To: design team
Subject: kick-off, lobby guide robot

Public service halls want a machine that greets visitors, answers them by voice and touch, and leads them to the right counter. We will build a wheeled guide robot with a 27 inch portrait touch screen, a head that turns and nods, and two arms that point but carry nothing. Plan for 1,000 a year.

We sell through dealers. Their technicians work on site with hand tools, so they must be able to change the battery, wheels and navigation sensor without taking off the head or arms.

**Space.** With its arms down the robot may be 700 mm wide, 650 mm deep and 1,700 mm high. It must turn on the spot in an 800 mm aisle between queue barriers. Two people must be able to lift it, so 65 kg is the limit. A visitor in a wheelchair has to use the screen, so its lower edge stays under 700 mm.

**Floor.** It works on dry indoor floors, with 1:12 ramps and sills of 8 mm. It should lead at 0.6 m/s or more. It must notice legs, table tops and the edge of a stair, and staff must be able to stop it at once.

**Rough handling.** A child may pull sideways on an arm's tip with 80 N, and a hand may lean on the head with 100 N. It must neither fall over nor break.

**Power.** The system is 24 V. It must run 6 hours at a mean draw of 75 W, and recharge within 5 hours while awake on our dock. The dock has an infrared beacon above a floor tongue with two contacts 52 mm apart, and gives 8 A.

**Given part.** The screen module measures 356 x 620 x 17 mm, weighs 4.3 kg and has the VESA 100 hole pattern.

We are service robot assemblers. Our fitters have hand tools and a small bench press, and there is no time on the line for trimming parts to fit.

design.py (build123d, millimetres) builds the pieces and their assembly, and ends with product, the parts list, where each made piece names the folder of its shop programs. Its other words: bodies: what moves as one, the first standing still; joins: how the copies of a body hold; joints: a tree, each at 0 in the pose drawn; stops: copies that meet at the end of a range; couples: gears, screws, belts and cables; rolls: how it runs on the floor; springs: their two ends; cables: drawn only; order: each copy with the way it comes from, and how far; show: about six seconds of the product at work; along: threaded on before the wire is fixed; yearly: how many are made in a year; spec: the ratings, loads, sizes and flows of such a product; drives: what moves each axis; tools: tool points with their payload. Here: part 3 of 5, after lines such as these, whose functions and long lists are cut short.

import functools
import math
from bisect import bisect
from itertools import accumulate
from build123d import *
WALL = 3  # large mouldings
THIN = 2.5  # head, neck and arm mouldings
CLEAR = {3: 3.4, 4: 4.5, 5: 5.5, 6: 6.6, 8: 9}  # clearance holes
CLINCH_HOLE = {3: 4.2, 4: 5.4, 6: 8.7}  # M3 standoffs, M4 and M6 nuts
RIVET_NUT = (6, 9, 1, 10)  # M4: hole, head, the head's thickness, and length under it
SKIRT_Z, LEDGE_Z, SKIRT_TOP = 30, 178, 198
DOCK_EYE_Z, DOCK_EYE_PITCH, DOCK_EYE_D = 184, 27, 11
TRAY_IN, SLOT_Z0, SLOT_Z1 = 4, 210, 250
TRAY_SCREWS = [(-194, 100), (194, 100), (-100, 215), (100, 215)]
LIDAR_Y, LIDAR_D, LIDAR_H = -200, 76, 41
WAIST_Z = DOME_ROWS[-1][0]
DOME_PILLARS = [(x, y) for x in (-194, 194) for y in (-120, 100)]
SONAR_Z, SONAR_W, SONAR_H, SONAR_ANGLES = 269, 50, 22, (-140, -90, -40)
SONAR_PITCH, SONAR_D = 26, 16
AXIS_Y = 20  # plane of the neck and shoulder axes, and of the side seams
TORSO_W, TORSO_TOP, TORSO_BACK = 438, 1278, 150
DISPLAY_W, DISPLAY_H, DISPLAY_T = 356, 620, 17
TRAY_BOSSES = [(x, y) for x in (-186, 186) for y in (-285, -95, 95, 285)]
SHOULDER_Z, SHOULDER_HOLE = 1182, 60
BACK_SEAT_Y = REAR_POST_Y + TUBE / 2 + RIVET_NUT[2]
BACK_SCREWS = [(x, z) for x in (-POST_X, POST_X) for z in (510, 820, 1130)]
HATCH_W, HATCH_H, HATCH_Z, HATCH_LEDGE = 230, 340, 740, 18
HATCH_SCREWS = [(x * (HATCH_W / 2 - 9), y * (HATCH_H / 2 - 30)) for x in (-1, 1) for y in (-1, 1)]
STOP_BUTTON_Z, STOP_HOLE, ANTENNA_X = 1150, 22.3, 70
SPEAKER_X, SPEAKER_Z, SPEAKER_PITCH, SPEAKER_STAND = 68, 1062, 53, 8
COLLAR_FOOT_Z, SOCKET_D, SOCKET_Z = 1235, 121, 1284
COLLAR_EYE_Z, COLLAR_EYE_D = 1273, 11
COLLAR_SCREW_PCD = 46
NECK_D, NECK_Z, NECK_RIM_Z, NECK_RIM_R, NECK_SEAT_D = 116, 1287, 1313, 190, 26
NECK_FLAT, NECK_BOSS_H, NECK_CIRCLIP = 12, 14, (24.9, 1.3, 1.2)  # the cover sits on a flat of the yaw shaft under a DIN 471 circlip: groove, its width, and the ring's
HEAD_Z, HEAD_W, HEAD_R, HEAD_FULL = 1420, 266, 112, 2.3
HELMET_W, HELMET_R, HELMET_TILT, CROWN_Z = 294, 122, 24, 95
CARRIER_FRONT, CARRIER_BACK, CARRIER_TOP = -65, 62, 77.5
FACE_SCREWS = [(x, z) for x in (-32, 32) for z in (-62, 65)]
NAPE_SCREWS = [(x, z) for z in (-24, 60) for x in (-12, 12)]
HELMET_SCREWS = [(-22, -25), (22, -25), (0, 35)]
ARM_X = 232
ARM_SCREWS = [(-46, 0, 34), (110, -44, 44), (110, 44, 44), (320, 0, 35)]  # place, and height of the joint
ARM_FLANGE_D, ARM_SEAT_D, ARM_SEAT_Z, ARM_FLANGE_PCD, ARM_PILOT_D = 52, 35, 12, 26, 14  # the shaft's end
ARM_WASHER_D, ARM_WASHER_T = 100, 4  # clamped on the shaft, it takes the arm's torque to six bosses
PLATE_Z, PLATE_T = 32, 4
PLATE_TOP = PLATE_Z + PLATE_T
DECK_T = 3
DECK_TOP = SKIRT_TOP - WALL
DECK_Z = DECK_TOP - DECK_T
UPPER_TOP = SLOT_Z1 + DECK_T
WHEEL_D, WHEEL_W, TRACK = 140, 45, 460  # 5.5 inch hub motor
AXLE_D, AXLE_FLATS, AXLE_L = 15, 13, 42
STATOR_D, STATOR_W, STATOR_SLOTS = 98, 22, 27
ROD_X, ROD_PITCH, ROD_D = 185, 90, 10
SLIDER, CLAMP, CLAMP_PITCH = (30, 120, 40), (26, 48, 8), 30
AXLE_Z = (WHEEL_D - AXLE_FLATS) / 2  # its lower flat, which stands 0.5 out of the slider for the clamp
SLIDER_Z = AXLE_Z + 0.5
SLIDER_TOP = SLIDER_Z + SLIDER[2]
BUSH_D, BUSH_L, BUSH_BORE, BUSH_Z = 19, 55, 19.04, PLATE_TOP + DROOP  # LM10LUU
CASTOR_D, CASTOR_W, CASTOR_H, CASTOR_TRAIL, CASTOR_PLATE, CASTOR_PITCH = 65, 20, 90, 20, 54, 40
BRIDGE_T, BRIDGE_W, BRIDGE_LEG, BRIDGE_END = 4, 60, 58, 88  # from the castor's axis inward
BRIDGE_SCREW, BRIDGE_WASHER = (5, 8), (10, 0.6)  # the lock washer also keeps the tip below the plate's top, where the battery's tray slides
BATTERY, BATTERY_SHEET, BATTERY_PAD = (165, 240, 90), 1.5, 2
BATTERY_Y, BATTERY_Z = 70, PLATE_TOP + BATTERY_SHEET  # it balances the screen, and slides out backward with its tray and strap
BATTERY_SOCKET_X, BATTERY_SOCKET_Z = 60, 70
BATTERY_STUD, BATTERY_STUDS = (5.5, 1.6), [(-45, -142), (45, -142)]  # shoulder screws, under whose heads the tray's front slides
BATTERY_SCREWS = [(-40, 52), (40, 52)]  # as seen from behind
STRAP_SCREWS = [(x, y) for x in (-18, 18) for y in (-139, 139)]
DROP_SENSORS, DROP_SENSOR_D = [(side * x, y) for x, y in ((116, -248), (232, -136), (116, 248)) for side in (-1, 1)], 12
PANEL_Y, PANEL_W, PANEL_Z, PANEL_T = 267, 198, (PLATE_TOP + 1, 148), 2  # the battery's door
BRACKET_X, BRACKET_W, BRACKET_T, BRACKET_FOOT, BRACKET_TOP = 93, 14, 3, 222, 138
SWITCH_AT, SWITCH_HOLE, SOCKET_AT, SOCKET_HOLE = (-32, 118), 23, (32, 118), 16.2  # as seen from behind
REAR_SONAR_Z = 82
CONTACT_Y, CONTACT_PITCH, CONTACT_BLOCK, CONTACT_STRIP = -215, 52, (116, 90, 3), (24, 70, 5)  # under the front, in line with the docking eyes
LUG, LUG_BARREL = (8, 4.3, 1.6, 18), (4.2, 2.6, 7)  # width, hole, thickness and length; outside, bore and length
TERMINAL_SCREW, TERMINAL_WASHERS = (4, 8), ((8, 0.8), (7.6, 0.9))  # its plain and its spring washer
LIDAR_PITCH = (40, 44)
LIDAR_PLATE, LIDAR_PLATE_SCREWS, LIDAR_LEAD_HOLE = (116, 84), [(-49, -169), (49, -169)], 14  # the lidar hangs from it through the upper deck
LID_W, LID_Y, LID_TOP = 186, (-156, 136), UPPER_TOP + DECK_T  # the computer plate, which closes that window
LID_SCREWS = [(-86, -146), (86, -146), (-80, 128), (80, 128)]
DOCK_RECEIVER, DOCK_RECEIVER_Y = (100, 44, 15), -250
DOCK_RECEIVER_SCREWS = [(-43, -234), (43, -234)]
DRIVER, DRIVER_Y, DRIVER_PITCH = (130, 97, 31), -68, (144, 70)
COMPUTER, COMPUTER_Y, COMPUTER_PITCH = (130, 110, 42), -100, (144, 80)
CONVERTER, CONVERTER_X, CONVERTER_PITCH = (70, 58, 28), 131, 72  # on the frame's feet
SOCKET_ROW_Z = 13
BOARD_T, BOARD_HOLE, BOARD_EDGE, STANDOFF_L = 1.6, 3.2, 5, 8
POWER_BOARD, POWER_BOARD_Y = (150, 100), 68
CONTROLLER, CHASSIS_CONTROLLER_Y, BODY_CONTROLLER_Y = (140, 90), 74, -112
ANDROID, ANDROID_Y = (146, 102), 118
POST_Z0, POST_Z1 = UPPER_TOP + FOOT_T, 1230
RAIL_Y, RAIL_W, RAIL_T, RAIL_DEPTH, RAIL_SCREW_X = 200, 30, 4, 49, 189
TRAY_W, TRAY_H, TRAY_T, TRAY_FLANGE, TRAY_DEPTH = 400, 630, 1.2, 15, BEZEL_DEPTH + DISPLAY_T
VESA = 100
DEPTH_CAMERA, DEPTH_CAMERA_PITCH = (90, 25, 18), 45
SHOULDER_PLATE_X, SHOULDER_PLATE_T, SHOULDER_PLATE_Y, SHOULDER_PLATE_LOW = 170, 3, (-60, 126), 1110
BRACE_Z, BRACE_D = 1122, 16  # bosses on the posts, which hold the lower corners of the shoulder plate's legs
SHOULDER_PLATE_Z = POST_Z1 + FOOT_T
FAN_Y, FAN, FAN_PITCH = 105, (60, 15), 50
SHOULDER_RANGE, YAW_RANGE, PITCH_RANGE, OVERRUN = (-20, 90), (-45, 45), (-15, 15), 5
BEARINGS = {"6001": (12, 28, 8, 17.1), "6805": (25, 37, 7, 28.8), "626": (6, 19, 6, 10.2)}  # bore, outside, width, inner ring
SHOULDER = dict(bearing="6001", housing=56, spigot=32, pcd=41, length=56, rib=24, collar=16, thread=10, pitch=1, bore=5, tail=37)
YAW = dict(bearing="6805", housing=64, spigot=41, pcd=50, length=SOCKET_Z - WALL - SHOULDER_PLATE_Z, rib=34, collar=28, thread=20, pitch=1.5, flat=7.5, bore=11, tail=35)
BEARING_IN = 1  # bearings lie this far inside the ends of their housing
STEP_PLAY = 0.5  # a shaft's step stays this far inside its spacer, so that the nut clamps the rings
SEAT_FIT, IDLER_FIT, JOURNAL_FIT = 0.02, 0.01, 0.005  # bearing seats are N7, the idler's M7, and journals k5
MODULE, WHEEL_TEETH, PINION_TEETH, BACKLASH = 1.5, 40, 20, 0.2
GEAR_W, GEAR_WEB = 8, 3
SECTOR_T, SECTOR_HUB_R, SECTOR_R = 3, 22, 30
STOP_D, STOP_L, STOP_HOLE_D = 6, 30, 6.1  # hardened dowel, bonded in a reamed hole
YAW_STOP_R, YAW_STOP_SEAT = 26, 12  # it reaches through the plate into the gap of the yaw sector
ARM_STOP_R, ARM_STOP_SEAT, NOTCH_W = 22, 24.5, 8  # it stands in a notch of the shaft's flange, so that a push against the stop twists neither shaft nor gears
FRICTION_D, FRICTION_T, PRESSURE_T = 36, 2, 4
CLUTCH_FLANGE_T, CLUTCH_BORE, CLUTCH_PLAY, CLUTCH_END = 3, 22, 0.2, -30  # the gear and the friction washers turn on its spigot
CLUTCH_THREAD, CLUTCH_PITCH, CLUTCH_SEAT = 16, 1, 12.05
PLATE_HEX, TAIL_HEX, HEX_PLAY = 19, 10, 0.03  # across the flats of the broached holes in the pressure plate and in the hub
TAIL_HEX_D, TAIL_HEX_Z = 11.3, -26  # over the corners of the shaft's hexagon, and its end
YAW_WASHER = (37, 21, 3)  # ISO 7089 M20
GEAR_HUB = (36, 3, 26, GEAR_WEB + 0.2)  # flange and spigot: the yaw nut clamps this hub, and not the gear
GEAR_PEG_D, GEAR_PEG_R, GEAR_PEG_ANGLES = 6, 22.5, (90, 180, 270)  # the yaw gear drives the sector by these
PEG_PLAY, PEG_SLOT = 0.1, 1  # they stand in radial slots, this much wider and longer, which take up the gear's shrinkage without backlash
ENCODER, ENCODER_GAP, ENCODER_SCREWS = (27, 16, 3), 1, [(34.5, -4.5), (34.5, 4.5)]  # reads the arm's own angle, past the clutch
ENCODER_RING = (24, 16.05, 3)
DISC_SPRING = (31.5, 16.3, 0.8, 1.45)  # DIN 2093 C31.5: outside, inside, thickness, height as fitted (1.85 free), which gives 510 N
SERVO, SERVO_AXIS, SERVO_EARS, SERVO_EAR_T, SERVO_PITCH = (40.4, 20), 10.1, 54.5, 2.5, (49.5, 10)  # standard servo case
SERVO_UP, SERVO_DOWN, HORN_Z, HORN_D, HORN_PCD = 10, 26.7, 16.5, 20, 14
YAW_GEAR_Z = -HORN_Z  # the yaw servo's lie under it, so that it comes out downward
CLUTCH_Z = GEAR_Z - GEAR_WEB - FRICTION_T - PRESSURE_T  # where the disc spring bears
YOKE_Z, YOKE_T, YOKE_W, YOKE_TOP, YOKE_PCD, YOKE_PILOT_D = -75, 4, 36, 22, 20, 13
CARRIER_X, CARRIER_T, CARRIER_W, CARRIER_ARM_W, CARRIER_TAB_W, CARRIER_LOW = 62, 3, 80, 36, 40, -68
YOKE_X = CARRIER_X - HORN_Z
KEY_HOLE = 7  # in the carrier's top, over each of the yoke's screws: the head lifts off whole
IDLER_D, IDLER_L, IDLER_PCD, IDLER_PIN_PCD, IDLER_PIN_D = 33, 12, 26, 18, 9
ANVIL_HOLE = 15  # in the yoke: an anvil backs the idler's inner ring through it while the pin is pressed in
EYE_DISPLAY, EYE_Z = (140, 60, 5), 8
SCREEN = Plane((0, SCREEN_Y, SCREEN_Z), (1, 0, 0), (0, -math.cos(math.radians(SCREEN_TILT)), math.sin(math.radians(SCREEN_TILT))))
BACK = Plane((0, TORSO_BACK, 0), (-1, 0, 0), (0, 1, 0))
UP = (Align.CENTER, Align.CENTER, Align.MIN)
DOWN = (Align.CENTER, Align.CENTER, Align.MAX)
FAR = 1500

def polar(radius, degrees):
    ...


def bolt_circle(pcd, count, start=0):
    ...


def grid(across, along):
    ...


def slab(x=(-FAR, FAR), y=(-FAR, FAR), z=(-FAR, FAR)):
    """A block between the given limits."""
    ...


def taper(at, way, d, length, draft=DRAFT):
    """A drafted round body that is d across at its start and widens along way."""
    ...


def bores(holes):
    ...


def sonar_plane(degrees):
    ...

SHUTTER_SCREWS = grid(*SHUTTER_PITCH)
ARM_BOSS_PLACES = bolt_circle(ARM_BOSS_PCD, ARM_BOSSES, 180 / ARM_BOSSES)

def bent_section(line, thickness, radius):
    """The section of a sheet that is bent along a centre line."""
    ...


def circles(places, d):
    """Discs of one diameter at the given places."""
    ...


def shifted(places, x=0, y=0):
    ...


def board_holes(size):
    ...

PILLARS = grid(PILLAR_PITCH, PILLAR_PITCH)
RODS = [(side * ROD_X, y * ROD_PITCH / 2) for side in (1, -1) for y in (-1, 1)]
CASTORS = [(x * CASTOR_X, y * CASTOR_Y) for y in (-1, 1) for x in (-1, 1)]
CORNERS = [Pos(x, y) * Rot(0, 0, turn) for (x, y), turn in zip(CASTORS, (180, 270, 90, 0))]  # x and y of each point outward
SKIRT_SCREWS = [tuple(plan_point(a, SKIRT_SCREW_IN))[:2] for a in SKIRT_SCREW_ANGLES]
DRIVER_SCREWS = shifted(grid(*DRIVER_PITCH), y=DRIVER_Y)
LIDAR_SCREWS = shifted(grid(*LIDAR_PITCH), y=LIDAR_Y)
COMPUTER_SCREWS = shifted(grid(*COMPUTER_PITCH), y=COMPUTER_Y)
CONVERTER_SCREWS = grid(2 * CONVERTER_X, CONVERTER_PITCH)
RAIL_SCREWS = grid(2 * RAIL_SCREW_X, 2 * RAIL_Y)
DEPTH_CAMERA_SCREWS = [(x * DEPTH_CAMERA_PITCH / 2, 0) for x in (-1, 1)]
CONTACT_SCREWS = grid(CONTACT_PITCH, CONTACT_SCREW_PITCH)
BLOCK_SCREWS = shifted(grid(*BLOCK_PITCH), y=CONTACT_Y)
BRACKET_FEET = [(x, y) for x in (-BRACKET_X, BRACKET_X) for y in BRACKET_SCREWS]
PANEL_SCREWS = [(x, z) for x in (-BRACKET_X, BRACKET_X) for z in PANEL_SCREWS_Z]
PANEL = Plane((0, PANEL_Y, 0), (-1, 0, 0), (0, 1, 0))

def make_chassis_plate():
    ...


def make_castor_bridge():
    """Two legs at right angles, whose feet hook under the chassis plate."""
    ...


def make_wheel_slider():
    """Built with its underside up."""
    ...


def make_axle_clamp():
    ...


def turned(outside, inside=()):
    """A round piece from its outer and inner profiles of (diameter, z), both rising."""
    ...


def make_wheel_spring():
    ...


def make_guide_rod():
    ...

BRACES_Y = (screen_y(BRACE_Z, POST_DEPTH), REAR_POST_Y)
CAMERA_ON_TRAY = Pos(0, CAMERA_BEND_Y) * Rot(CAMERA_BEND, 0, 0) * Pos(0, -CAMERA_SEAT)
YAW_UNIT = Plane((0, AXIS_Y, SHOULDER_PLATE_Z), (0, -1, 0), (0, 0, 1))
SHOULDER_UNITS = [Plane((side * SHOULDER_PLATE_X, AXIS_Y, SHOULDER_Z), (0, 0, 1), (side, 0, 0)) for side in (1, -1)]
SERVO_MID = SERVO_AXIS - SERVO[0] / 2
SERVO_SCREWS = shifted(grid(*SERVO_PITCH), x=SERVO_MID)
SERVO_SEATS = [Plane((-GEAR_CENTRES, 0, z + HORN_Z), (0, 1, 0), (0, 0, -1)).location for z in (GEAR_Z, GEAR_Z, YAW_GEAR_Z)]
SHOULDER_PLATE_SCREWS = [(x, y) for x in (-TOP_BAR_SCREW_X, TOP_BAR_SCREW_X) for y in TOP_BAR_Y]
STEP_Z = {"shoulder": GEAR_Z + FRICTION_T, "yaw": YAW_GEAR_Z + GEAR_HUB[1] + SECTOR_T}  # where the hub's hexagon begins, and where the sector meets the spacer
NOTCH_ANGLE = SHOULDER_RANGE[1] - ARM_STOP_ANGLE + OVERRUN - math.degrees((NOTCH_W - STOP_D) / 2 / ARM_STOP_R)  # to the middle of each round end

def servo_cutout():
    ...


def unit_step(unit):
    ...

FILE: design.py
def shaft_profile(unit):
    """A threaded tail for the gear, the journal, a collar against the outer bearing, and the output."""
    journal, thread, tail, collar = BEARINGS[unit["bearing"]][0] + JOURNAL_FIT, unit["thread"], -unit["tail"], unit["length"] - BEARING_IN
    step = unit_step(unit) + STEP_PLAY
    stem = [(thread, step), (round(journal - 0.8, 1), step)]
    if unit is SHOULDER:
        stem = [(thread, TAIL_HEX_Z), (TAIL_HEX_D - 0.8, TAIL_HEX_Z), (TAIL_HEX_D, TAIL_HEX_Z + 0.4), (TAIL_HEX_D, step)]
    start = [(thread - 1.6, tail), (thread, tail + 0.8), *stem, (journal, step + 0.4), (journal, collar), (unit["collar"], collar)]
    if unit is SHOULDER:
        face = ARM_X - SHOULDER_PLATE_X
        seat, top = face + ARM_SEAT_Z, face + ARM_SEAT_Z + ARM_WASHER_T
        return start + [(unit["collar"], collar + 2), (ARM_FLANGE_D, collar + 2), (ARM_FLANGE_D, face), (ARM_SEAT_D, face), (ARM_SEAT_D, seat),
                        (ARM_PILOT_D, seat), (ARM_PILOT_D, top - 0.5), (ARM_PILOT_D - 1, top)]
    seat, top = NECK_SEAT_Z, HEAD_Z + YOKE_Z - SHOULDER_PLATE_Z
    return start + [(unit["collar"], seat), (NECK_SEAT_D, seat), (NECK_SEAT_D, top - 0.5), (NECK_SEAT_D - 1, top),
                    (YOKE_PILOT_D, top), (YOKE_PILOT_D, top + YOKE_T), (YOKE_PILOT_D - 0.6, top + YOKE_T + 0.3)]


def shaft_threads(unit):
    if unit is SHOULDER:
        return [(Vector(x, y, ARM_X + ARM_SEAT_Z - SHOULDER_PLATE_X), Vector(0, 0, -1), 4, 10) for x, y in bolt_circle(ARM_FLANGE_PCD, 4, 45)]
    return [(Vector(x, y, HEAD_Z + YOKE_Z - SHOULDER_PLATE_Z), Vector(0, 0, -1), 3, 9) for x, y in bolt_circle(YOKE_PCD, 4, 45)]


def joint_shaft(unit):
    with BuildPart() as shaft:
        add(turned(shaft_profile(unit)))
        Hole(unit["bore"] / 2)  # cable way
        add(bores(shaft_threads(unit)), mode=Mode.SUBTRACT)
    return shaft.part


def round_a_hexagon(across):
    """What is milled away to leave a hexagon that fits a hole of that width."""
    with BuildSketch(mode=Mode.PRIVATE) as waste:
        Circle(across)
        RegularPolygon((across - HEX_PLAY) / 2, 6, major_radius=False, mode=Mode.SUBTRACT)
    return waste.sketch


def make_shoulder_shaft():
    with BuildPart() as shaft:
        add(joint_shaft(SHOULDER))
        with BuildSketch(Plane.XY.offset(STEP_Z["shoulder"] + STEP_PLAY)):
            add(round_a_hexagon(TAIL_HEX))
        extrude(amount=-SHOULDER["tail"], mode=Mode.SUBTRACT)
        with BuildSketch(Plane.XY.offset(ARM_X - SHOULDER_PLATE_X)):
            Polygon((0, 0), *[polar(ARM_FLANGE_D, way * NOTCH_ANGLE) for way in (-1, 0, 1)], align=None)
            Circle(ARM_STOP_R - NOTCH_W / 2, mode=Mode.SUBTRACT)
            with PolarLocations(ARM_STOP_R + NOTCH_W / 2, 2, -NOTCH_ANGLE, 2 * NOTCH_ANGLE, endpoint=True):
                SlotCenterToCenter(NOTCH_W, NOTCH_W)
        extrude(amount=-6, mode=Mode.SUBTRACT)
    return shaft.part


NECK_SEAT_Z = NECK_Z - SHOULDER_PLATE_Z
CIRCLIP_Z = NECK_SEAT_Z + NECK_BOSS_H  # its groove begins on the neck cover's boss


def make_yaw_shaft():
    groove, width, _ = NECK_CIRCLIP
    with BuildPart() as shaft:
        add(joint_shaft(YAW))
        with BuildSketch(Plane.XY.offset(CIRCLIP_Z)):
            Circle(NECK_SEAT_D)
            Circle(groove / 2, mode=Mode.SUBTRACT)
        extrude(amount=width, mode=Mode.SUBTRACT)
        add(slab(x=(YAW["flat"], FAR), z=(-FAR, STEP_Z["yaw"] + STEP_PLAY)), mode=Mode.SUBTRACT)  # flat for the sector
        add(slab(x=(NECK_FLAT, FAR), z=(NECK_SEAT_Z, FAR)), mode=Mode.SUBTRACT)  # flat for the neck cover
    return shaft.part


def spacer_sizes(unit):
    """Outside, bore and length of the ring between the inboard bearing and the sector."""
    return unit["collar"], BEARINGS[unit["bearing"]][0] + 0.2, BEARING_IN - unit_step(unit)


def sleeve_sizes(unit):
    """The same of the sleeve between the inner rings, which keeps the press's and the nut's force off the balls."""
    return *spacer_sizes(unit)[:2], unit["length"] - 2 * (BEARING_IN + BEARINGS[unit["bearing"]][2])


def joint_spacer(d, bore, length):
    with BuildPart() as spacer:
        Cylinder(d / 2, length, align=DOWN)
        Hole(bore / 2)
    return spacer.part


def make_yaw_spacer():
    return joint_spacer(*spacer_sizes(YAW))


def make_shoulder_sleeve():
    return joint_spacer(*sleeve_sizes(SHOULDER))


def make_yaw_sleeve():
    return joint_spacer(*sleeve_sizes(YAW))


GEAR_HUB_PROFILE = [(GEAR_HUB[2] - 0.8, -GEAR_HUB[3]), (GEAR_HUB[2], 0.4 - GEAR_HUB[3]), (GEAR_HUB[2], 0), (GEAR_HUB[0], 0), (GEAR_HUB[0], GEAR_HUB[1])]
GEAR_HUB_BORE = YAW["thread"] + 0.1
GEAR_PEGS, GEAR_PEG_L = [polar(GEAR_PEG_R, a) for a in GEAR_PEG_ANGLES], GEAR_HUB[1] + SECTOR_T


def make_gear_hub():
    with BuildPart() as hub:
        add(turned(GEAR_HUB_PROFILE))
        Hole(GEAR_HUB_BORE / 2)
    return hub.part


def keyed_hole(unit):
    with BuildSketch(mode=Mode.PRIVATE) as hole:
        Circle(unit["thread"] / 2 + 0.1)
        with Locations((unit["flat"] + 0.1, 0)):
            Rectangle(10, 30, align=(Align.MIN, Align.CENTER), mode=Mode.SUBTRACT)
    return hole.sketch


def make_yaw_sector():
    """A keyed plate with a gap in its rim, whose ends meet the stop pin."""
    half = YAW_RANGE[1] + OVERRUN + math.degrees(math.asin(STOP_D / 2 / YAW_STOP_R))
    with BuildPart() as sector:
        with BuildSketch():
            Circle(SECTOR_R)
            Polygon((0, 0), *[polar(3 * SECTOR_R, a) for a in (-half, 0, half)], align=None, mode=Mode.SUBTRACT)
            Circle(SECTOR_HUB_R)
            add(keyed_hole(YAW), mode=Mode.SUBTRACT)
            with Locations(*[Pos(peg) * Rot(0, 0, angle) for peg, angle in zip(GEAR_PEGS, GEAR_PEG_ANGLES)]):
                SlotOverall(GEAR_PEG_D + PEG_SLOT, GEAR_PEG_D + PEG_PLAY, mode=Mode.SUBTRACT)
        extrude(amount=SECTOR_T / 2, both=True)
    return sector.part


def clutch_hub_profile():
    """The adjusting thread, the spigot, the flange that is one friction face, and a neck for the encoder's ring."""
    spigot, step, face, neck = CLUTCH_BORE - CLUTCH_PLAY, CLUTCH_Z + STEP_PLAY, STEP_Z["shoulder"], SHOULDER["collar"]
    return [(CLUTCH_THREAD - 1.6, CLUTCH_END), (CLUTCH_THREAD, CLUTCH_END + 0.8), (CLUTCH_THREAD, step), (spigot - 1, step), (spigot, step + 0.5), (spigot, face),
            (FRICTION_D, face), (FRICTION_D, face + CLUTCH_FLANGE_T), (neck, face + CLUTCH_FLANGE_T), (neck, BEARING_IN - 0.3), (neck - 0.6, BEARING_IN)]


PLATE_HEX_Z = CLUTCH_Z + PRESSURE_T + FRICTION_T / 2  # the hexagon runs on behind the plate, which follows the linings' wear


def make_clutch_hub():
    with BuildPart() as hub:
        add(turned(clutch_hub_profile()))
        with Locations((0, 0, BEARING_IN)):
            CounterSinkHole(CLUTCH_SEAT / 2, CLUTCH_SEAT / 2 + 0.3, BEARING_IN - STEP_Z["shoulder"], 90)
        with BuildSketch():
            RegularPolygon(TAIL_HEX / 2, 6, major_radius=False)
        extrude(amount=CLUTCH_END, mode=Mode.SUBTRACT)
        with BuildSketch(Plane.XY.offset(PLATE_HEX_Z)):
            add(round_a_hexagon(PLATE_HEX))
        extrude(amount=CLUTCH_END, mode=Mode.SUBTRACT)
    return hub.part


def make_pressure_plate():
    with BuildPart() as plate:
        with BuildSketch():
            Circle(FRICTION_D / 2)
            RegularPolygon(PLATE_HEX / 2, 6, major_radius=False, mode=Mode.SUBTRACT)
        extrude(amount=PRESSURE_T)
    return plate.part


def make_friction_washer():
    with BuildPart() as washer:
        Cylinder(FRICTION_D / 2, FRICTION_T, align=DOWN)
        Hole(CLUTCH_BORE / 2)
    return washer.part


@functools.cache
def gear_outline(teeth):
    """Involute teeth of 20 degrees, the first on the x axis."""
    pitch = MODULE * teeth / 2
    base, root, tip = pitch * math.cos(math.radians(20)), pitch - 1.25 * MODULE, pitch + MODULE

    def half_angle(r):
        involute = lambda radius: math.tan(a := math.acos(min(base / radius, 1))) - a
        return math.degrees((math.pi * MODULE - BACKLASH) / 4 / pitch + involute(pitch) - involute(r))

    radii = [root + (tip - root) * k / 5 for k in range(6)]
    edges = []
    for k in range(teeth):
        at, step = k * 360 / teeth, 360 / teeth
        rising, falling = ([Vector(polar(r, at + way * half_angle(r))) for r in radii] for way in (-1, 1))
        edges += [Edge.make_spline(rising), Edge.make_three_point_arc(rising[-1], polar(tip, at), falling[-1]), Edge.make_spline(falling[::-1]),
                  Edge.make_three_point_arc(falling[0], polar(root, at + step / 2), polar(root, at + step - half_angle(root)))]
    return Face(Wire(edges))

def gear_blank(teeth, turn=0):
    """A toothed rim on a web, which lies on z = 0."""
    with BuildPart() as gear:
        extrude(gear_outline(teeth).rotate(Axis.Z, turn), amount=GEAR_W, dir=(0, 0, 1))
        add(taper((0, 0, GEAR_WEB), (0, 0, 1), MODULE * (teeth - 2.5) - 5, GEAR_W), mode=Mode.SUBTRACT)
    return gear.part


def make_shoulder_gear():
    with BuildPart() as gear:
        add(gear_blank(WHEEL_TEETH))
        Hole(CLUTCH_BORE / 2)
    return gear.part


def peg_cores(grow=0):
    """The hollows of the yaw gear's pegs."""
    return [taper((x, y, GEAR_WEB), (0, 0, -1), GEAR_PEG_D / 2 + 2 * grow, GEAR_WEB + GEAR_PEG_L - 1.5 + grow, -0.6) for x, y in GEAR_PEGS]


def make_yaw_gear():
    with BuildPart() as gear:
        add(gear_blank(WHEEL_TEETH))
        Hole(GEAR_HUB[2] / 2 + 0.05)
        add([taper((x, y, 0), (0, 0, -1), GEAR_PEG_D, GEAR_PEG_L, -0.6) for x, y in GEAR_PEGS])
        add(peg_cores(), mode=Mode.SUBTRACT)
    return gear.part


def make_pinion():
    with BuildPart() as pinion:
        add(gear_blank(PINION_TEETH, 180 / PINION_TEETH))
        Hole(3.05)  # pilot of the servo's horn
        with Locations(*bolt_circle(HORN_PCD, 4, 45)):
            Hole(CLEAR[3] / 2)
    return pinion.part


def make_arm_washer():
    with BuildPart() as washer:
        with BuildSketch():
            Circle(ARM_WASHER_D / 2)
            add(circles([(0, 0)], ARM_PILOT_D + 0.2) + circles(bolt_circle(ARM_FLANGE_PCD, 4, 45) + ARM_BOSS_PLACES, CLEAR[4]), mode=Mode.SUBTRACT)
            with Locations((ARM_SCREWS[0][0] - 5, 0)):
                SlotCenterToCenter(10, 14, mode=Mode.SUBTRACT)  # round the upper screw's well
        extrude(amount=ARM_WASHER_T)
    return washer.part


# Inside of the head, about the pitch axis
PITCH_SERVO = Plane((YOKE_X, 0, 0), (0, 0, 1), (1, 0, 0))
IDLER = Plane((-YOKE_X, 0, 0), (0, 0, 1), (-1, 0, 0))
IDLER_SEAT, IDLER_BORE = IDLER_L - BEARINGS["626"][2], BEARINGS["626"][1] - IDLER_FIT
IDLER_HUB_PROFILES = [(IDLER_D, 0), (IDLER_D, IDLER_L - 0.5), (IDLER_D - 1, IDLER_L)], [(16, 0), (16, IDLER_SEAT), (IDLER_BORE, IDLER_SEAT), (IDLER_BORE, IDLER_L - 0.4), (19.8, IDLER_L)]
IDLER_HUB_HOLES = [(Vector(x, y, IDLER_L), Vector(0, 0, -1), CLEAR[3], IDLER_L + 2) for x, y in bolt_circle(IDLER_PCD, 3)]
IDLER_PIN_Z, IDLER_JOURNAL = HORN_Z + CARRIER_T, BEARINGS["626"][0] + JOURNAL_FIT
IDLER_PIN_PROFILE = [(5.2, IDLER_SEAT - 0.5), (IDLER_JOURNAL, IDLER_SEAT - 0.1), (IDLER_JOURNAL, IDLER_L), (IDLER_PIN_D, IDLER_L), (IDLER_PIN_D, IDLER_PIN_Z), (25, IDLER_PIN_Z), (25, IDLER_PIN_Z + 3)]
IDLER_PIN_HOLES = [(Vector(x, y, IDLER_PIN_Z + 3), Vector(0, 0, -1), CLEAR[3], 5) for x, y in bolt_circle(IDLER_PIN_PCD, 2, 90)]


def make_neck_yoke():
    side, floor = YOKE_X - YOKE_T / 2, YOKE_Z + YOKE_T / 2
    with BuildPart() as yoke:
        with BuildSketch(Plane.XZ):
            add(bent_section([(-side, YOKE_TOP), (-side, floor), (side, floor), (side, YOKE_TOP)], YOKE_T, YOKE_T))
        extrude(amount=YOKE_W / 2, both=True)
        fillet(yoke.edges().filter_by(Axis.X).group_by(Axis.Z)[-1], 8)
        with BuildSketch(Plane.XY.offset(YOKE_Z)):
            add(circles([(0, 0)], YOKE_PILOT_D + 0.2) + circles(bolt_circle(YOKE_PCD, 4, 45), CLEAR[3]) + circles(SHUTTER_SCREWS, CLEAR[4]))
        extrude(amount=YOKE_T, mode=Mode.SUBTRACT)
        with BuildSketch(PITCH_SERVO):
            add(servo_cutout())
        extrude(amount=-YOKE_T, mode=Mode.SUBTRACT)
        with BuildSketch(IDLER):
            Circle(ANVIL_HOLE / 2)
            add(circles(bolt_circle(IDLER_PCD, 3), 3))
        extrude(amount=-YOKE_T, mode=Mode.SUBTRACT)
    return yoke.part


def make_idler_hub():
    with BuildPart() as hub:
        add(turned(*IDLER_HUB_PROFILES))
        add(bores(IDLER_HUB_HOLES), mode=Mode.SUBTRACT)
    return hub.part


def make_idler_pin():
    with BuildPart() as pin:
        add(turned(IDLER_PIN_PROFILE))
        add(bores(IDLER_PIN_HOLES), mode=Mode.SUBTRACT)
    return pin.part


def make_head_carrier():
    """A cross of sheet: two arms go back to the pitch axis, and the third over the top to the rear shell."""
    t = CARRIER_T
    front, side, top, back = CARRIER_FRONT + t / 2, CARRIER_X + t / 2, CARRIER_TOP - t / 2, CARRIER_BACK - t / 2
    with BuildPart() as carrier:
        with BuildSketch(Plane.YZ):
            add(bent_section([(front, CARRIER_LOW), (front, top), (back, top), (back, NAPE_SCREWS[0][1] - 7)], t, t))
        extrude(amount=CARRIER_W / 2, both=True)
        add([slab(x=sorted((way * CARRIER_TAB_W / 2, way * FAR)), y=(0, FAR)) for way in (-1, 1)], mode=Mode.SUBTRACT)
        with BuildSketch():
            add(bent_section([(-side, CARRIER_ARM_W / 2), (-side, front), (side, front), (side, CARRIER_ARM_W / 2)], t, t))
        extrude(amount=CARRIER_ARM_W / 2, both=True)
        fillet(carrier.edges().filter_by(Axis.X).filter_by_position(Axis.Y, CARRIER_ARM_W / 2 - 1, CARRIER_ARM_W / 2 + 1), 12)
        with BuildSketch(Plane.XZ.offset(-CARRIER_FRONT)):
            add(circles(FACE_SCREWS, CLEAR[3]))
            RectangleRounded(50, 70, 10)  # the eye display's socket
        extrude(amount=-t, mode=Mode.SUBTRACT)
        for plane, holes in ((Plane.XZ.offset(t - CARRIER_BACK), circles(NAPE_SCREWS, 3)),
                             (Plane.XY.offset(CARRIER_TOP), circles(HELMET_SCREWS, 3) + circles(bolt_circle(YOKE_PCD, 4, 45), KEY_HOLE)),
                             (PITCH_SERVO.offset(IDLER_PIN_Z), circles([(0, 0)], 6.2) + circles(bolt_circle(HORN_PCD, 4, 45), CLEAR[3])),
                             (IDLER.offset(IDLER_PIN_Z), circles([(0, 0)], IDLER_PIN_D + 0.2) + circles(bolt_circle(IDLER_PIN_PCD, 2, 90), 3))):
            with BuildSketch(plane):
                add(holes)
            extrude(amount=-t, mode=Mode.SUBTRACT)
    return carrier.part


def bare_board(size):
    with BuildPart() as board:
        with BuildSketch():
            Rectangle(*size)
            add(circles(board_holes(size), BOARD_HOLE), mode=Mode.SUBTRACT)
        extrude(amount=BOARD_T)
    return board.part


def make_power_board():
    return bare_board(POWER_BOARD)


def make_controller_board():
    return bare_board(CONTROLLER)


# Bought parts
HEADS = {"ISO4762": {3: (5.5, 3, 2.5), 4: (7, 4, 3), 5: (8.5, 5, 4), 6: (10, 6, 5), 8: (13, 8, 6)},  # head, its height and its key
         "ISO7380": {3: (5.7, 1.65, 2), 4: (7.6, 2.2, 2.5), 5: (9.5, 2.75, 3), 6: (10.5, 3.3, 4), 8: (14, 4.4, 5)},
         "ISO7380-2": {3: (5.2, 1.65, 2), 4: (7.2, 2.2, 2.5), 5: (8.8, 2.75, 3), 6: (10, 3.3, 4)},
         "TAPPING": {2.9: (5.5, 2.4, 0), 4.2: (8, 3.5, 0), 4.8: (9.1, 4, 0)}}
FLANGES = {3: (6.9, 0.7), 4: (9.4, 0.8), 5: (11.8, 1), 6: (13.6, 1.2)}  # of ISO 7380-2


@functools.cache
def make_screw(standard, d, length):
    head, height, key = HEADS[standard][d]
    tip = (0.2 * d, 0.8 * d) if standard == "TAPPING" else (0.77 * d, 0.12 * d)
    crown = {"ISO4762": (0.9, 0.9), "ISO7380": (0.15, 0.5), "ISO7380-2": (0.45, 0.55), "TAPPING": (0.55, 0.65)}[standard]
    with BuildPart() as screw:
        add(turned([(tip[0], -length), (d, tip[1] - length), (d, 0), (head, 0), (head, crown[0] * height), (crown[1] * head, height)]))
        if standard == "ISO7380-2":
            Cylinder(FLANGES[d][0] / 2, FLANGES[d][1], align=UP)
        with BuildSketch(Plane.XY.offset(height)):
            if key:
                RegularPolygon(key / 2, 6, major_radius=False)
            else:
                Rectangle(0.5 * head, 0.12 * head)
                Rectangle(0.12 * head, 0.5 * head)
        extrude(amount=-0.55 * height, mode=Mode.SUBTRACT)
    return screw.part


def hexagon(across, height, bore):
    with BuildPart() as nut:
        with BuildSketch():
            RegularPolygon(across / 2, 6, major_radius=False)
            Circle(bore / 2, mode=Mode.SUBTRACT)
        extrude(amount=height)
    return nut.part


def sleeve(d, bore, length):
    with BuildPart() as part:
        Cylinder(d / 2, length, align=UP)
        Hole(bore / 2)
    return part.part


def make_clinch_nut(d):
    across, height = {4: (7.9, 2), 6: (11, 4)}[d]
    with BuildPart() as nut:
        Cylinder(across / 2, height, align=UP)
        Cylinder(CLINCH_HOLE[d] / 2, 0.9, align=DOWN)
        Hole(d / 2)
    return nut.part


def make_rivet_nut():
    hole, head, thick, length = RIVET_NUT
    return turned([(hole, -length), (hole, 0), (head, 0), (head, thick)], [(4, -length), (4, 4.5 - length), (4.7, 4.5 - length), (4.7, thick)])


def make_battery_stud():
    d, shoulder = BATTERY_STUD
    with BuildPart() as stud:
        add(turned([(3.2, -5), (4, -4.6), (4, 0), (d, 0), (d, shoulder), (8.5, shoulder), (8.5, shoulder + 2.4)]))
        with Locations((0, 0, shoulder + 2.4)):
            Box(1.2, 10, 1.2, align=DOWN, mode=Mode.SUBTRACT)
    return stud.part


def make_lug():
    """Its barrel points along y."""
    (width, hole, thick, length), (tube, bore, barrel) = LUG, LUG_BARREL
    end = length - width / 2
    with BuildPart() as lug:
        with BuildSketch():
            Circle(width / 2)
            Rectangle(tube, end - barrel + 1, align=(Align.CENTER, Align.MIN))
            Circle(hole / 2, mode=Mode.SUBTRACT)
        extrude(amount=thick)
        with BuildSketch(Plane((0, end, tube / 2 + 0.1), z_dir=(0, -1, 0))):
            Circle(tube / 2)
            Circle(bore / 2, mode=Mode.SUBTRACT)
        extrude(amount=barrel)
    return lug.part


def make_bridge_screw():
    """With its captive washer, which stands on z = 0."""
    washer, thick = BRIDGE_WASHER
    with BuildPart() as screw:
        Cylinder(washer / 2, thick, align=UP)
        with Locations((0, 0, thick)):
            add(make_screw("ISO7380", *BRIDGE_SCREW))
    return screw.part


def make_terminal_screw():
    """With its captive washers, which stand on z = 0."""
    (plain, plain_t), (spring, spring_t) = TERMINAL_WASHERS
    with BuildPart() as screw:
        add(turned([(plain, 0), (plain, plain_t), (spring, plain_t), (spring, plain_t + spring_t)]))
        with Locations((0, 0, plain_t + spring_t)):
            add(make_screw("ISO4762", *TERMINAL_SCREW))
    return screw.part


def make_neck_circlip():
    groove, _, thick = NECK_CIRCLIP
    with BuildPart() as circlip:
        with BuildSketch():
            with Locations((0, 0.6)):
                Circle(groove / 2 + 2.5)
            with Locations((0, -groove / 2 - 1.5)):
                RectangleRounded(12, 6, 1)  # lugs
            Circle(groove / 2, mode=Mode.SUBTRACT)
            Rectangle(4, groove, align=(Align.CENTER, Align.MAX), mode=Mode.SUBTRACT)
            add(circles([(x, -groove / 2 - 2) for x in (-4, 4)], 2), mode=Mode.SUBTRACT)
        extrude(amount=thick)
    return circlip.part


def make_arm_encoder():
    """Beside its magnet ring, in the frame of the shoulder unit."""
    with BuildPart() as encoder:
        with BuildSketch():
            with Locations((ENCODER_RING[0] / 2 + ENCODER_GAP + ENCODER[0] / 2, 0)):
                RectangleRounded(*ENCODER[:2], 2)
            add(circles(ENCODER_SCREWS, CLEAR[3]), mode=Mode.SUBTRACT)
        extrude(amount=-ENCODER[2])
    return encoder.part


def make_helmet_standoff():
    with BuildPart() as standoff:
        add(hexagon(4.7, CROWN_Z - THIN - CARRIER_TOP, 3))
        Cylinder(1.6, 7, align=UP)
        Cylinder(1.5, 6, align=DOWN)
    return standoff.part


def make_stop_pin():
    d = STOP_D + 0.01  # m6
    return turned([(STOP_D - 1, 0), (d, 0.8), (d, STOP_L - 0.4), (STOP_D - 0.8, STOP_L)])


def make_disc_spring():
    outside, inside, thick, height = DISC_SPRING
    return turned([(outside, 0), (outside, thick)], [(inside, height - thick), (inside, height)])


def make_inner_ring(name):
    bore, _, width, ring_d = BEARINGS[name]
    return sleeve(ring_d, bore, width)


def make_outer_ring(name):
    _, d, width, ring_d = BEARINGS[name]
    return turned([(d - 0.6, 0), (d, 0.3), (d, width - 0.3), (d - 0.6, width)], [(ring_d + 0.06, 0), (ring_d + 0.06, width)])


def make_grommet(hole):
    return turned([(hole + 1, -2), (hole + 2.5, 0), (hole, 0), (hole, DECK_T), (hole + 5, DECK_T), (hole + 5, DECK_T + 2)], [(hole - 5, -2), (hole - 5, DECK_T + 2)])


def make_hub_motor_axle():
    """With the stator; z runs outward from the middle of the wheel."""
    with BuildPart() as axle:
        Cylinder(STATOR_D / 2, STATOR_W)
        with PolarLocations(STATOR_D / 2 - 5, STATOR_SLOTS):
            Box(14, 3, STATOR_W, mode=Mode.SUBTRACT)
        with Locations((0, 0, WHEEL_W / 2 - 4)):
            Cylinder(AXLE_D / 2, WHEEL_W - 4 + AXLE_L, align=DOWN)
        with Locations((0, 0, -WHEEL_W / 2 - 7.5)):
            with GridLocations(AXLE_FLATS + 10, 0, 2, 1):
                Box(10, 2 * AXLE_D, AXLE_L, align=DOWN, mode=Mode.SUBTRACT)
    return axle.part


def make_hub_motor_wheel():
    with BuildPart() as wheel:
        Cylinder(WHEEL_D / 2, WHEEL_W)
        fillet(wheel.edges().filter_by(GeomType.CIRCLE), 10)
        for way in (-1, 1):
            with BuildSketch(Plane.XY.offset(way * WHEEL_W / 2)):
                Circle(54)
                Circle(18, mode=Mode.SUBTRACT)
                with PolarLocations(46, 6):
                    Circle(3, mode=Mode.SUBTRACT)  # the covers' screws
            extrude(amount=-3 * way, mode=Mode.SUBTRACT)
        Cylinder(STATOR_D / 2 + 0.5, STATOR_W + 4, mode=Mode.SUBTRACT)
        with Locations((0, 0, WHEEL_W / 2 - 3.9)):
            Cylinder(AXLE_D / 2 + 0.05, WHEEL_W, align=DOWN, mode=Mode.SUBTRACT)
    return wheel.part


def make_castor_plate():
    with BuildPart() as plate:
        with BuildSketch():
            RectangleRounded(CASTOR_PLATE, CASTOR_PLATE, 5)
            add(circles(grid(CASTOR_PITCH, CASTOR_PITCH), 6.2), mode=Mode.SUBTRACT)
        extrude(amount=-2)
        add(turned([(7.2, -14), (11.6, -12.2), (8, -12.2), (8, -5.9), (36.8, -5.9), (28.8, -2)]))  # upper race and king pin
    return plate.part


def make_castor_fork():
    axle, side = CASTOR_D / 2 - CASTOR_H, CASTOR_W / 2 + 3.5
    with BuildPart() as fork:
        with BuildSketch(Plane.YZ):
            add(bent_section([(-side, -CASTOR_H), (-side, -11), (side, -11), (side, -CASTOR_H)], 2, 3))
        extrude(amount=CASTOR_D, both=True)
        with BuildSketch(Plane.XZ):
            with BuildLine():
                nose = CenterArc((-CASTOR_TRAIL, axle), 8, 170, 150)
                Polyline(nose @ 1, (20, -18), (20, -10), (-20, -10), nose @ 0)
            make_face()
        extrude(amount=CASTOR_D, both=True, mode=Mode.INTERSECT)
        add(turned([(40, -10), (36.8, -6)]))  # lower race
        Hole(4.1, 13)
        with BuildSketch(Plane.XZ):
            with Locations((-CASTOR_TRAIL, axle)):
                Circle(3)
        extrude(amount=side + 1, both=True)  # the axle is riveted flush, so that a driver passes it to the plate's screws
    return fork.part


def make_castor_wheel():
    with BuildPart() as wheel:
        with Locations(Location((-CASTOR_TRAIL, 0, CASTOR_D / 2 - CASTOR_H), (90, 0, 0))):
            Cylinder(CASTOR_D / 2, CASTOR_W)
            fillet(wheel.edges().filter_by(GeomType.CIRCLE), 6)
            Cylinder(7.4, CASTOR_W + 4.6)
            Cylinder(3.1, 2 * CASTOR_W, mode=Mode.SUBTRACT)
    return wheel.part


def make_battery():
    with BuildPart() as battery:
        Box(*BATTERY, align=UP)
        fillet(battery.edges(), 4)
        with Locations((BATTERY_SOCKET_X, BATTERY[1] / 2, BATTERY_SOCKET_Z)):
            Box(16, 16, 8)  # XT60 socket
        with Locations((-BATTERY_SOCKET_X, BATTERY[1] / 2, BATTERY_SOCKET_Z)):
            Box(12, 12, 6)  # the gauge's socket
    return battery.part


def cased_unit(size, ears, holes, fins):
    """A finned case on a foot plate, with a row of sockets in its rear face."""
    with BuildPart() as unit:
        with BuildSketch():
            RectangleRounded(*ears, 4)
            add(circles(holes, CLEAR[4]), mode=Mode.SUBTRACT)
        extrude(amount=2)
        with BuildSketch():
            RectangleRounded(*size[:2], 3)
        extrude(amount=size[2])
        with Locations((0, 0, size[2])):
            with GridLocations(7, 0, fins, 1):
                Box(4, size[1], 6, align=DOWN, mode=Mode.SUBTRACT)
        with Locations((0, size[1] / 2, SOCKET_ROW_Z)):
            with GridLocations(size[0] / 5, 0, 4, 1):
                Box(size[0] / 7, 8, 10, mode=Mode.SUBTRACT)
    return unit.part


def make_motor_driver():
    return cased_unit(DRIVER, (DRIVER_PITCH[0] + 12, DRIVER[1] - 10), grid(*DRIVER_PITCH), 16)


def make_computer():
    return cased_unit(COMPUTER, (COMPUTER_PITCH[0] + 12, COMPUTER[1] - 10), grid(*COMPUTER_PITCH), 16)


def make_converter():
    return cased_unit(CONVERTER, (24, CONVERTER_PITCH + 12), [(0, -CONVERTER_PITCH / 2), (0, CONVERTER_PITCH / 2)], 8)


def make_lidar():
    with BuildPart() as lidar:
        add(turned([(LIDAR_D, 0), (LIDAR_D, 20), (LIDAR_D - 4, 20), (LIDAR_D - 4, 21), (LIDAR_D - 1, 21), (LIDAR_D - 3, LIDAR_H - 3), (LIDAR_D - 9, LIDAR_H)]))
        with Locations(*grid(*LIDAR_PITCH)):
            Hole(1.5, 8)
    return lidar.part


def make_dock_receiver():
    with BuildPart() as receiver:
        with BuildSketch():
            RectangleRounded(*DOCK_RECEIVER[:2], 3)
        extrude(amount=-DOCK_RECEIVER[2])
        with BuildSketch(Plane.XZ.offset(DOCK_RECEIVER[1] / 2)):
            with Locations((0, DOCK_EYE_Z - DECK_Z)):
                with GridLocations(DOCK_EYE_PITCH, 0, 3, 1):
                    Circle(DOCK_EYE_D / 2 + 1)
        extrude(amount=1.5)
        with Locations(*shifted(DOCK_RECEIVER_SCREWS, y=-DOCK_RECEIVER_Y)):
            Hole(1.5, 8)
    return receiver.part


def make_sonar():
    with BuildPart() as sonar:
        with BuildSketch():
            SlotOverall(SONAR_W, SONAR_H)
        extrude(amount=1.5, taper=30)
        with GridLocations(SONAR_PITCH, 0, 2, 1):
            Cylinder(SONAR_D / 2 - 0.03, 18, align=DOWN)
            with Locations((0, 0, 1)):
                Cylinder(SONAR_D / 2 - 2, 1, align=UP, mode=Mode.SUBTRACT)
    return sonar.part


def make_drop_sensor():
    """Screwed in from below."""
    return turned([(DROP_SENSOR_D, -6), (DROP_SENSOR_D, -4), (17, -4), (17, 0), (DROP_SENSOR_D, 0), (DROP_SENSOR_D, 28), (6, 32)])


def make_main_switch():
    with BuildPart() as switch:
        add(turned([(SWITCH_HOLE - 0.2, -17), (SWITCH_HOLE - 0.2, -6), (SWITCH_HOLE + 0.8, -PANEL_T - 0.1), (SWITCH_HOLE - 0.2, -PANEL_T - 0.1), (SWITCH_HOLE - 0.2, 0), (26, 0), (25, 2.2), (19, 2.2), (17, 4.5)]))
        with Locations((0, -3.5, -17), (0, 3.5, -17)):
            Box(6.3, 0.8, 8, align=DOWN)
    return switch.part


def make_charge_socket():
    """Its flange lies behind the panel."""
    with BuildPart() as socket:
        add(turned([(16, -7.5), (16, -2.5), (19, -2.5), (19, 0), (16, 0), (16, 11.5)]))
        with Locations((0, 0, 11.5)):
            Hole(6.6, 9)
        with PolarLocations(3.8, 3):
            Cylinder(1, 20)
    return socket.part


def make_display():
    with BuildPart() as display:
        with BuildSketch():
            RectangleRounded(DISPLAY_W, DISPLAY_H, 3)
        extrude(amount=DISPLAY_T)
        with GridLocations(VESA, VESA, 2, 2):  # VESA 100
            Hole(2, 8)
        Box(40, 14, 6, align=DOWN)  # video, touch and supply socket
    return display.part


def make_android_board():
    with BuildPart() as board:
        add(bare_board(ANDROID))
        with Locations((0, 0, BOARD_T)):
            Box(40, 40, 12, align=UP)  # heat sink
            with GridLocations(24, ANDROID[1] - 16, 5, 2):
                Box(15, 14, 8, align=UP)  # sockets
    return board.part


def make_depth_camera():
    with BuildPart() as camera:
        with BuildSketch():
            SlotOverall(*DEPTH_CAMERA[:2])
        extrude(amount=DEPTH_CAMERA[2])
        with GridLocations(DEPTH_CAMERA_PITCH, 0, 2, 1):
            Hole(1.5, 6)
        with Locations((0, 0, DEPTH_CAMERA[2])):
            with GridLocations(25, 0, 3, 1):
                Hole(4, 1)
    return camera.part


def plain_block(width, height, thickness):
    with BuildPart() as block:
        Box(width, height, thickness, align=UP)
    return block.part


def make_collar_camera():
    with BuildPart() as camera:
        Cylinder(COLLAR_EYE_D / 2 - 0.03, 5, align=DOWN)
        with Locations((0, 0, -5)):
            Box(16, 9, 4, align=DOWN)
        Hole(2.5, 0.5)
    return camera.part


def make_speaker():
    with BuildPart() as speaker:
        with BuildSketch():
            RectangleRounded(66, 66, 9)
            add(circles(grid(SPEAKER_PITCH, SPEAKER_PITCH), 3.6), mode=Mode.SUBTRACT)
        extrude(amount=-1.5)
        add(turned([(45, -33), (45, -19), (38, -19), (60, -1.5)]))
        add(turned([(18, -12), (56, 0)]), mode=Mode.SUBTRACT)
    return speaker.part


def make_fan():
    side, depth = FAN
    with BuildPart() as fan:
        with BuildSketch():
            RectangleRounded(side, side, 4)
            Circle(side / 2 - 1.5, mode=Mode.SUBTRACT)
            add(circles(grid(FAN_PITCH, FAN_PITCH), 3.8), mode=Mode.SUBTRACT)
        extrude(amount=-depth)
        Cylinder(14.5, depth - 0.5, align=DOWN)
        with PolarLocations(21, 3):
            Box(17, 3.5, 2.4, align=DOWN)
        with PolarLocations(20, 7):
            with Locations((0, 0, -8.5)):
                Box(14, 12, 1, rotation=(40, 0, 0))
    return fan.part


def make_stop_button_body():
    return turned([(22, -13), (22, 0), (29.5, 0), (29.5, 10), (27.5, 11)], [(0, -13), (0, 5), (18.3, 5), (18.3, 11)])


def make_stop_button_head():
    with BuildPart() as head:
        with Locations((0, 0, 20)):
            Cylinder(20, 19, align=UP)
        fillet(head.edges().sort_by(Axis.Z)[-1], 9.5)
        with Locations((0, 0, 10)):
            Cylinder(9, 10, align=UP)
    return head.part


def make_stop_button_contacts():
    with BuildPart() as contacts:
        with Locations((0, 0, -13)):
            Box(29.5, 29.5, 6, align=DOWN)
            with GridLocations(10, 0, 2, 1):
                Box(9.7, 38, 34, align=DOWN)
    return contacts.part


def make_servo_case():
    with BuildPart() as case:
        with BuildSketch(Plane.XY.offset(-SERVO_DOWN)):
            with Locations((SERVO_MID, 0)):
                RectangleRounded(*SERVO, 1)
        extrude(amount=SERVO_DOWN + SERVO_UP)
        with BuildSketch():
            with Locations((SERVO_MID, 0)):
                RectangleRounded(SERVO_EARS + 2, SERVO[1], 1.6)
            add(circles(SERVO_SCREWS, 4.4), mode=Mode.SUBTRACT)
        extrude(amount=SERVO_EAR_T)
        with Locations((0, 0, SERVO_UP)):
            Cylinder(6.5, 1.6, align=UP)
            Hole(3, 2)
    return case.part


def make_servo_horn():
    """The output spline with its round horn."""
    with BuildPart() as horn:
        add(turned([(5.9, SERVO_UP - 1.9), (5.9, 12), (9, 12), (9, HORN_Z - 3), (HORN_D, HORN_Z - 3), (HORN_D, HORN_Z), (6, HORN_Z), (6, HORN_Z + 1.5)]))
        with Locations(*bolt_circle(HORN_PCD, 4, 45)):
            Hole(1.5)
    return horn.part


def make_eye_display():
    with BuildPart() as display:
        Box(*EYE_DISPLAY, align=UP)
        Box(24, 10, 6, align=DOWN)  # socket
    return display.part


# Where the copies stand
FLIP = Rot(180, 0, 0)
HEAD = Pos(0, AXIS_Y, HEAD_Z)
SIDES = (1, -1)  # the side at +x is the robot's left
UNITS = [p.location for p in (*SHOULDER_UNITS, YAW_UNIT)]
SHOULDERS, NECK = UNITS[:2], UNITS[2]
SERVOS = [u * seat for u, seat in zip(UNITS, SERVO_SEATS)] + [HEAD * PITCH_SERVO.location]
ARMS = [Plane((side * ARM_X, AXIS_Y, SHOULDER_Z), (0, 0, -1), (side, 0, 0)).location for side in SIDES]
EARS = [HEAD * Rot(0, side * 90, 0) for side in SIDES]
WHEELS = [Plane((side * TRACK / 2, 0, WHEEL_D / 2), (0, 0, 1), (side, 0, 0)).location for side in SIDES]
CASTOR_SEATS = [Pos(x, y, CASTOR_H) * Rot(0, 0, -90) for x, y in CASTORS]
TRAY_BACK = SCREEN.location * Pos(0, 0, -TRAY_DEPTH - TRAY_T) * Rot(0, 180, 0)
TRAY_FRONT = SCREEN.location * Pos(0, 0, -TRAY_DEPTH) * Rot(0, 180, 0)
DEPTH_CAMERA_AT = SCREEN.location * Pos(0, 0, -TRAY_DEPTH) * CAMERA_ON_TRAY
CONTACTS = Pos(0, CONTACT_Y, PLATE_Z - CONTACT_BLOCK[2])
BATTERY_AT = Pos(0, BATTERY_Y, BATTERY_Z)
SONARS = [sonar_plane(a).location for a in SONAR_ANGLES] + [PANEL.location * Pos(0, REAR_SONAR_Z)]
BRACES = [Plane((side * SHOULDER_PLATE_X, y, BRACE_Z), z_dir=(side, 0, 0)).location for side in SIDES for y in BRACES_Y]
HATCH = BACK.location * Pos(0, HATCH_Z, 0)
STOP_BUTTON = BACK.location * Pos(0, STOP_BUTTON_Z, 0)
SPEAKERS = [BACK.location * Pos(x, SPEAKER_Z, -WALL - SPEAKER_STAND) for x in (-SPEAKER_X, SPEAKER_X)]
IDLER_AT = HEAD * IDLER.location
POWER_BOARD_AT = Pos(0, POWER_BOARD_Y, DECK_Z + STANDOFF_L)
CONTROLLERS = [Pos(0, CHASSIS_CONTROLLER_Y, UPPER_TOP + STANDOFF_L), TRAY_FRONT * Pos(0, BODY_CONTROLLER_Y, STANDOFF_L)]
ANDROID_AT = TRAY_FRONT * Pos(0, ANDROID_Y, STANDOFF_L)
MIC_DEPTH = 3.5
YAW_NUT_Z = YAW_GEAR_Z - GEAR_HUB[3] - YAW_WASHER[2]
BEARING_Z = [(BEARING_IN, unit["length"] - BEARING_IN - BEARINGS[unit["bearing"]][2]) for unit in (SHOULDER, YAW)]


def on(places, z=0, frame=Location(), down=False):
    """Places at height z in a frame; down turns each over."""
    return [frame * Pos(p[0], p[1], z) * (FLIP if down else Location()) for p in places]


def on_each(frames, places, z=0, down=False):
    return [p for frame in frames for p in on(places, z, frame, down)]


# Screws: standard, diameter, length, places. Metric screws that clamp only metal, the hub nuts and the yaw nut go in with medium threadlocker
# No liquid locker comes near a moulding: screws that clamp one have a flange and a dry nylon patch, and get 0.3 N m (M3), 0.6 (M4) or 1.5 (M6)
SCREWS = {
    "Castor screw": ("ISO7380", 6, 10, on_each(CASTOR_SEATS, grid(CASTOR_PITCH, CASTOR_PITCH), -2, True)),
    "Rod screw": ("ISO7380-2", 5, 12, on(RODS, PLATE_Z, down=True) + on(RODS, DECK_TOP)),
    "Clamp screw": ("ISO4762", 6, 20, on(grid(2 * ROD_X, CLAMP_PITCH)[::-1], AXLE_Z - CLAMP[2], down=True)),
    "Pillar screw": ("ISO7380", 8, 20, on(PILLARS, PLATE_Z, down=True)),
    "Strap screw": ("ISO7380", 4, 6, on(STRAP_SCREWS, BATTERY_SHEET, BATTERY_AT)),
    "Battery screw": ("ISO7380", 4, 8, on(BATTERY_SCREWS, 0, PANEL.location)),
    "Bracket screw": ("ISO7380", 4, 8, on(BRACKET_FEET, PLATE_TOP + BRACKET_T)),
    "Panel screw": ("ISO7380", 4, 6, on(PANEL_SCREWS, 0, PANEL.location)),
    "Strip screw": ("ISO7380-2", 4, 8, on(CONTACT_SCREWS, CONTACT_BLOCK[2], CONTACTS)),
    "Block screw": ("ISO7380-2", 4, 8, on(BLOCK_SCREWS, PLATE_Z - CONTACT_BLOCK[2], down=True)),
    "Lidar screw": ("ISO7380", 3, 8, on(LIDAR_SCREWS, LID_TOP)),
    "Lidar plate screw": ("ISO7380", 4, 8, on(LIDAR_PLATE_SCREWS, LID_TOP)),
    "Receiver screw": ("ISO7380", 3, 8, on(DOCK_RECEIVER_SCREWS, DECK_TOP)),
    "Unit screw": ("ISO7380", 4, 8, on(DRIVER_SCREWS, DECK_TOP + 2) + on(COMPUTER_SCREWS, LID_TOP + 2)),
    "Converter screw": ("ISO7380", 4, 6, on(CONVERTER_SCREWS, POST_Z0 + 2)),
    "Computer plate screw": ("ISO7380", 4, 8, on(LID_SCREWS, LID_TOP)),
    "Board screw": ("ISO7380", 3, 6, [p for at, size in zip((POWER_BOARD_AT, *CONTROLLERS, ANDROID_AT), (POWER_BOARD, CONTROLLER, CONTROLLER, ANDROID)) for p in on(board_holes(size), BOARD_T, at)]),
    "Skirt screw": ("ISO7380-2", 4, 10, on(SKIRT_SCREWS, SKIRT_TOP)),
    "Tray screw": ("ISO7380-2", 4, 8, on(TRAY_SCREWS, DECK_TOP + THIN)),
    "Dome screw": ("ISO7380-2", 6, 16, on(DOME_PILLARS, SLOT_Z1, down=True) + on(DOME_PILLARS, WAIST_Z)),
    "Frame bolt": ("ISO4762", 8, 90, on(PILLARS, POST_Z0)),

    "Shoulder plate screw": ("ISO4762", 6, 10, on(SHOULDER_PLATE_SCREWS, SHOULDER_PLATE_Z + SHOULDER_PLATE_T)),
    "Brace screw": ("ISO7380", 6, 12, on_each(BRACES, [(0, 0)], SHOULDER_PLATE_T)),
    "Encoder screw": ("ISO7380", 3, 6, on_each(SHOULDERS, ENCODER_SCREWS, -ENCODER[2], True)),
    "Housing screw": ("ISO7380", 4, 12, on_each(SHOULDERS, bolt_circle(SHOULDER["pcd"], 4, 45), 0, True) + on(bolt_circle(YAW["pcd"], 4, 45), 0, NECK, True)),
    "Servo screw": ("ISO7380", 3, 6, on_each(SERVOS[:2], SERVO_SCREWS, 0, True) + on_each(SERVOS[2:], SERVO_SCREWS, SERVO_EAR_T)),
    "Pinion screw": ("ISO7380", 3, 6, on_each(SERVOS[:3], bolt_circle(HORN_PCD, 4, 45), HORN_Z + GEAR_WEB)),
    "Display screw": ("ISO7380", 4, 6, on(grid(VESA, VESA), 0, TRAY_BACK)),
    "Camera screw": ("ISO7380", 3, 6, on(DEPTH_CAMERA_SCREWS, -TRAY_T, DEPTH_CAMERA_AT, True)),
    "Standoff screw": ("ISO7380", 6, 10, on(RAIL_SCREWS, -TRAY_DEPTH, SCREEN.location)),
    "Front screw": ("TAPPING", 4.2, 13, on(TRAY_BOSSES, 0, TRAY_BACK)),
    "Rail screw": ("ISO4762", 6, 16, on(RAIL_SCREWS, -RAIL_DEPTH - RAIL_T, SCREEN.location, True)),
    "Speaker screw": ("TAPPING", 2.9, 9.5, on_each(SPEAKERS, grid(SPEAKER_PITCH, SPEAKER_PITCH), -1.5, True)),
    "Back screw": ("ISO7380-2", 4, 16, on(BACK_SCREWS, BACK_SEAT_Y + WALL - TORSO_BACK, BACK.location)),
    "Fan screw": ("TAPPING", 4.8, 13, on(shifted(grid(FAN_PITCH, FAN_PITCH), y=FAN_Y), 0, HATCH)),
    "Hatch screw": ("TAPPING", 4.2, 13, on(HATCH_SCREWS, 0, HATCH)),
    "Collar screw": ("ISO7380-2", 3, 8, on(shifted(bolt_circle(COLLAR_SCREW_PCD, 3, 90), y=AXIS_Y), SOCKET_Z)),
    "Yoke screw": ("ISO4762", 3, 10, on(bolt_circle(YOKE_PCD, 4, 45), YOKE_Z + YOKE_T, HEAD)),
    "Shutter screw": ("TAPPING", 4.2, 13, on(SHUTTER_SCREWS, YOKE_Z + YOKE_T, HEAD)),
    "Idler hub screw": ("ISO7380", 3, 16, on(bolt_circle(IDLER_PCD, 3), IDLER_L, IDLER_AT)),
    "Idler pin screw": ("ISO7380", 3, 6, on(bolt_circle(IDLER_PIN_PCD, 2, 90), IDLER_PIN_Z + 3, IDLER_AT)),
    "Horn screw": ("ISO7380", 3, 6, on(bolt_circle(HORN_PCD, 4, 45), IDLER_PIN_Z, SERVOS[3])),
    "Face screw": ("TAPPING", 2.9, 9.5, on(FACE_SCREWS, -CARRIER_FRONT - CARRIER_T, HEAD * Plane.XZ.location, True)),
    "Nape screw": ("ISO7380-2", 3, 6, on(NAPE_SCREWS, -CARRIER_BACK - THIN, HEAD * Plane.XZ.location, True)),
    "Helmet screw": ("ISO7380-2", 3, 8, on(HELMET_SCREWS, CROWN_Z, HEAD)),
    "Arm screw": ("TAPPING", 2.9, 9.5, [arm * Pos(x, y, z - 2) * FLIP for arm in ARMS for x, y, z in ARM_SCREWS]),
    "Boss screw": ("TAPPING", 4.2, 13, on_each(ARMS, ARM_BOSS_PLACES, ARM_SEAT_Z + ARM_WASHER_T)),
    "Hub screw": ("ISO4762", 4, 12, on_each(ARMS, bolt_circle(ARM_FLANGE_PCD, 4, 45), ARM_SEAT_Z + ARM_WASHER_T)),
}


def screws(name):
    screw = make_screw(*SCREWS[name][:3])
    return [place * screw for place in SCREWS[name][3]]


def copies(places, piece):
    return [place * piece for place in places]


if __name__ == "__main__":
    assembly = Compound(children=[
        Pos(0, 0, PLATE_Z) * make_chassis_plate(),  # Chassis plate-1
        *copies(CORNERS, make_castor_bridge()),  # Castor bridge
        *copies(on_each(CASTOR_SEATS, grid(CASTOR_PITCH, CASTOR_PITCH), BRIDGE_T), make_clinch_nut(6)),  # Castor nut
        *copies(CASTOR_SEATS, make_castor_plate()),  # Castor plate
        *copies(CASTOR_SEATS, make_castor_fork()),  # Castor fork
        *copies(CASTOR_SEATS, make_castor_wheel()),  # Castor wheel
        *copies(on(DROP_SENSORS, PLATE_Z), make_drop_sensor()),  # Drop sensor
        *copies(on(RODS, PLATE_TOP), make_guide_rod()),  # Guide rod
        *copies(on([(side * ROD_X, 0) for side in SIDES], SLIDER_Z, down=True), make_wheel_slider()),  # Wheel slider
        *copies(on(RODS, BUSH_Z), sleeve(BUSH_D, ROD_D + 0.04, BUSH_L)),  # Ball bush
        *copies(WHEELS, make_hub_motor_axle()),  # Hub motor axle
        *copies(WHEELS, make_hub_motor_wheel()),  # Hub motor wheel
        *copies(on([(side * ROD_X, 0) for side in SIDES], AXLE_Z - CLAMP[2]), make_axle_clamp()),  # Axle clamp
        *copies(on(RODS, SLIDER_TOP), make_wheel_spring()),  # Wheel spring
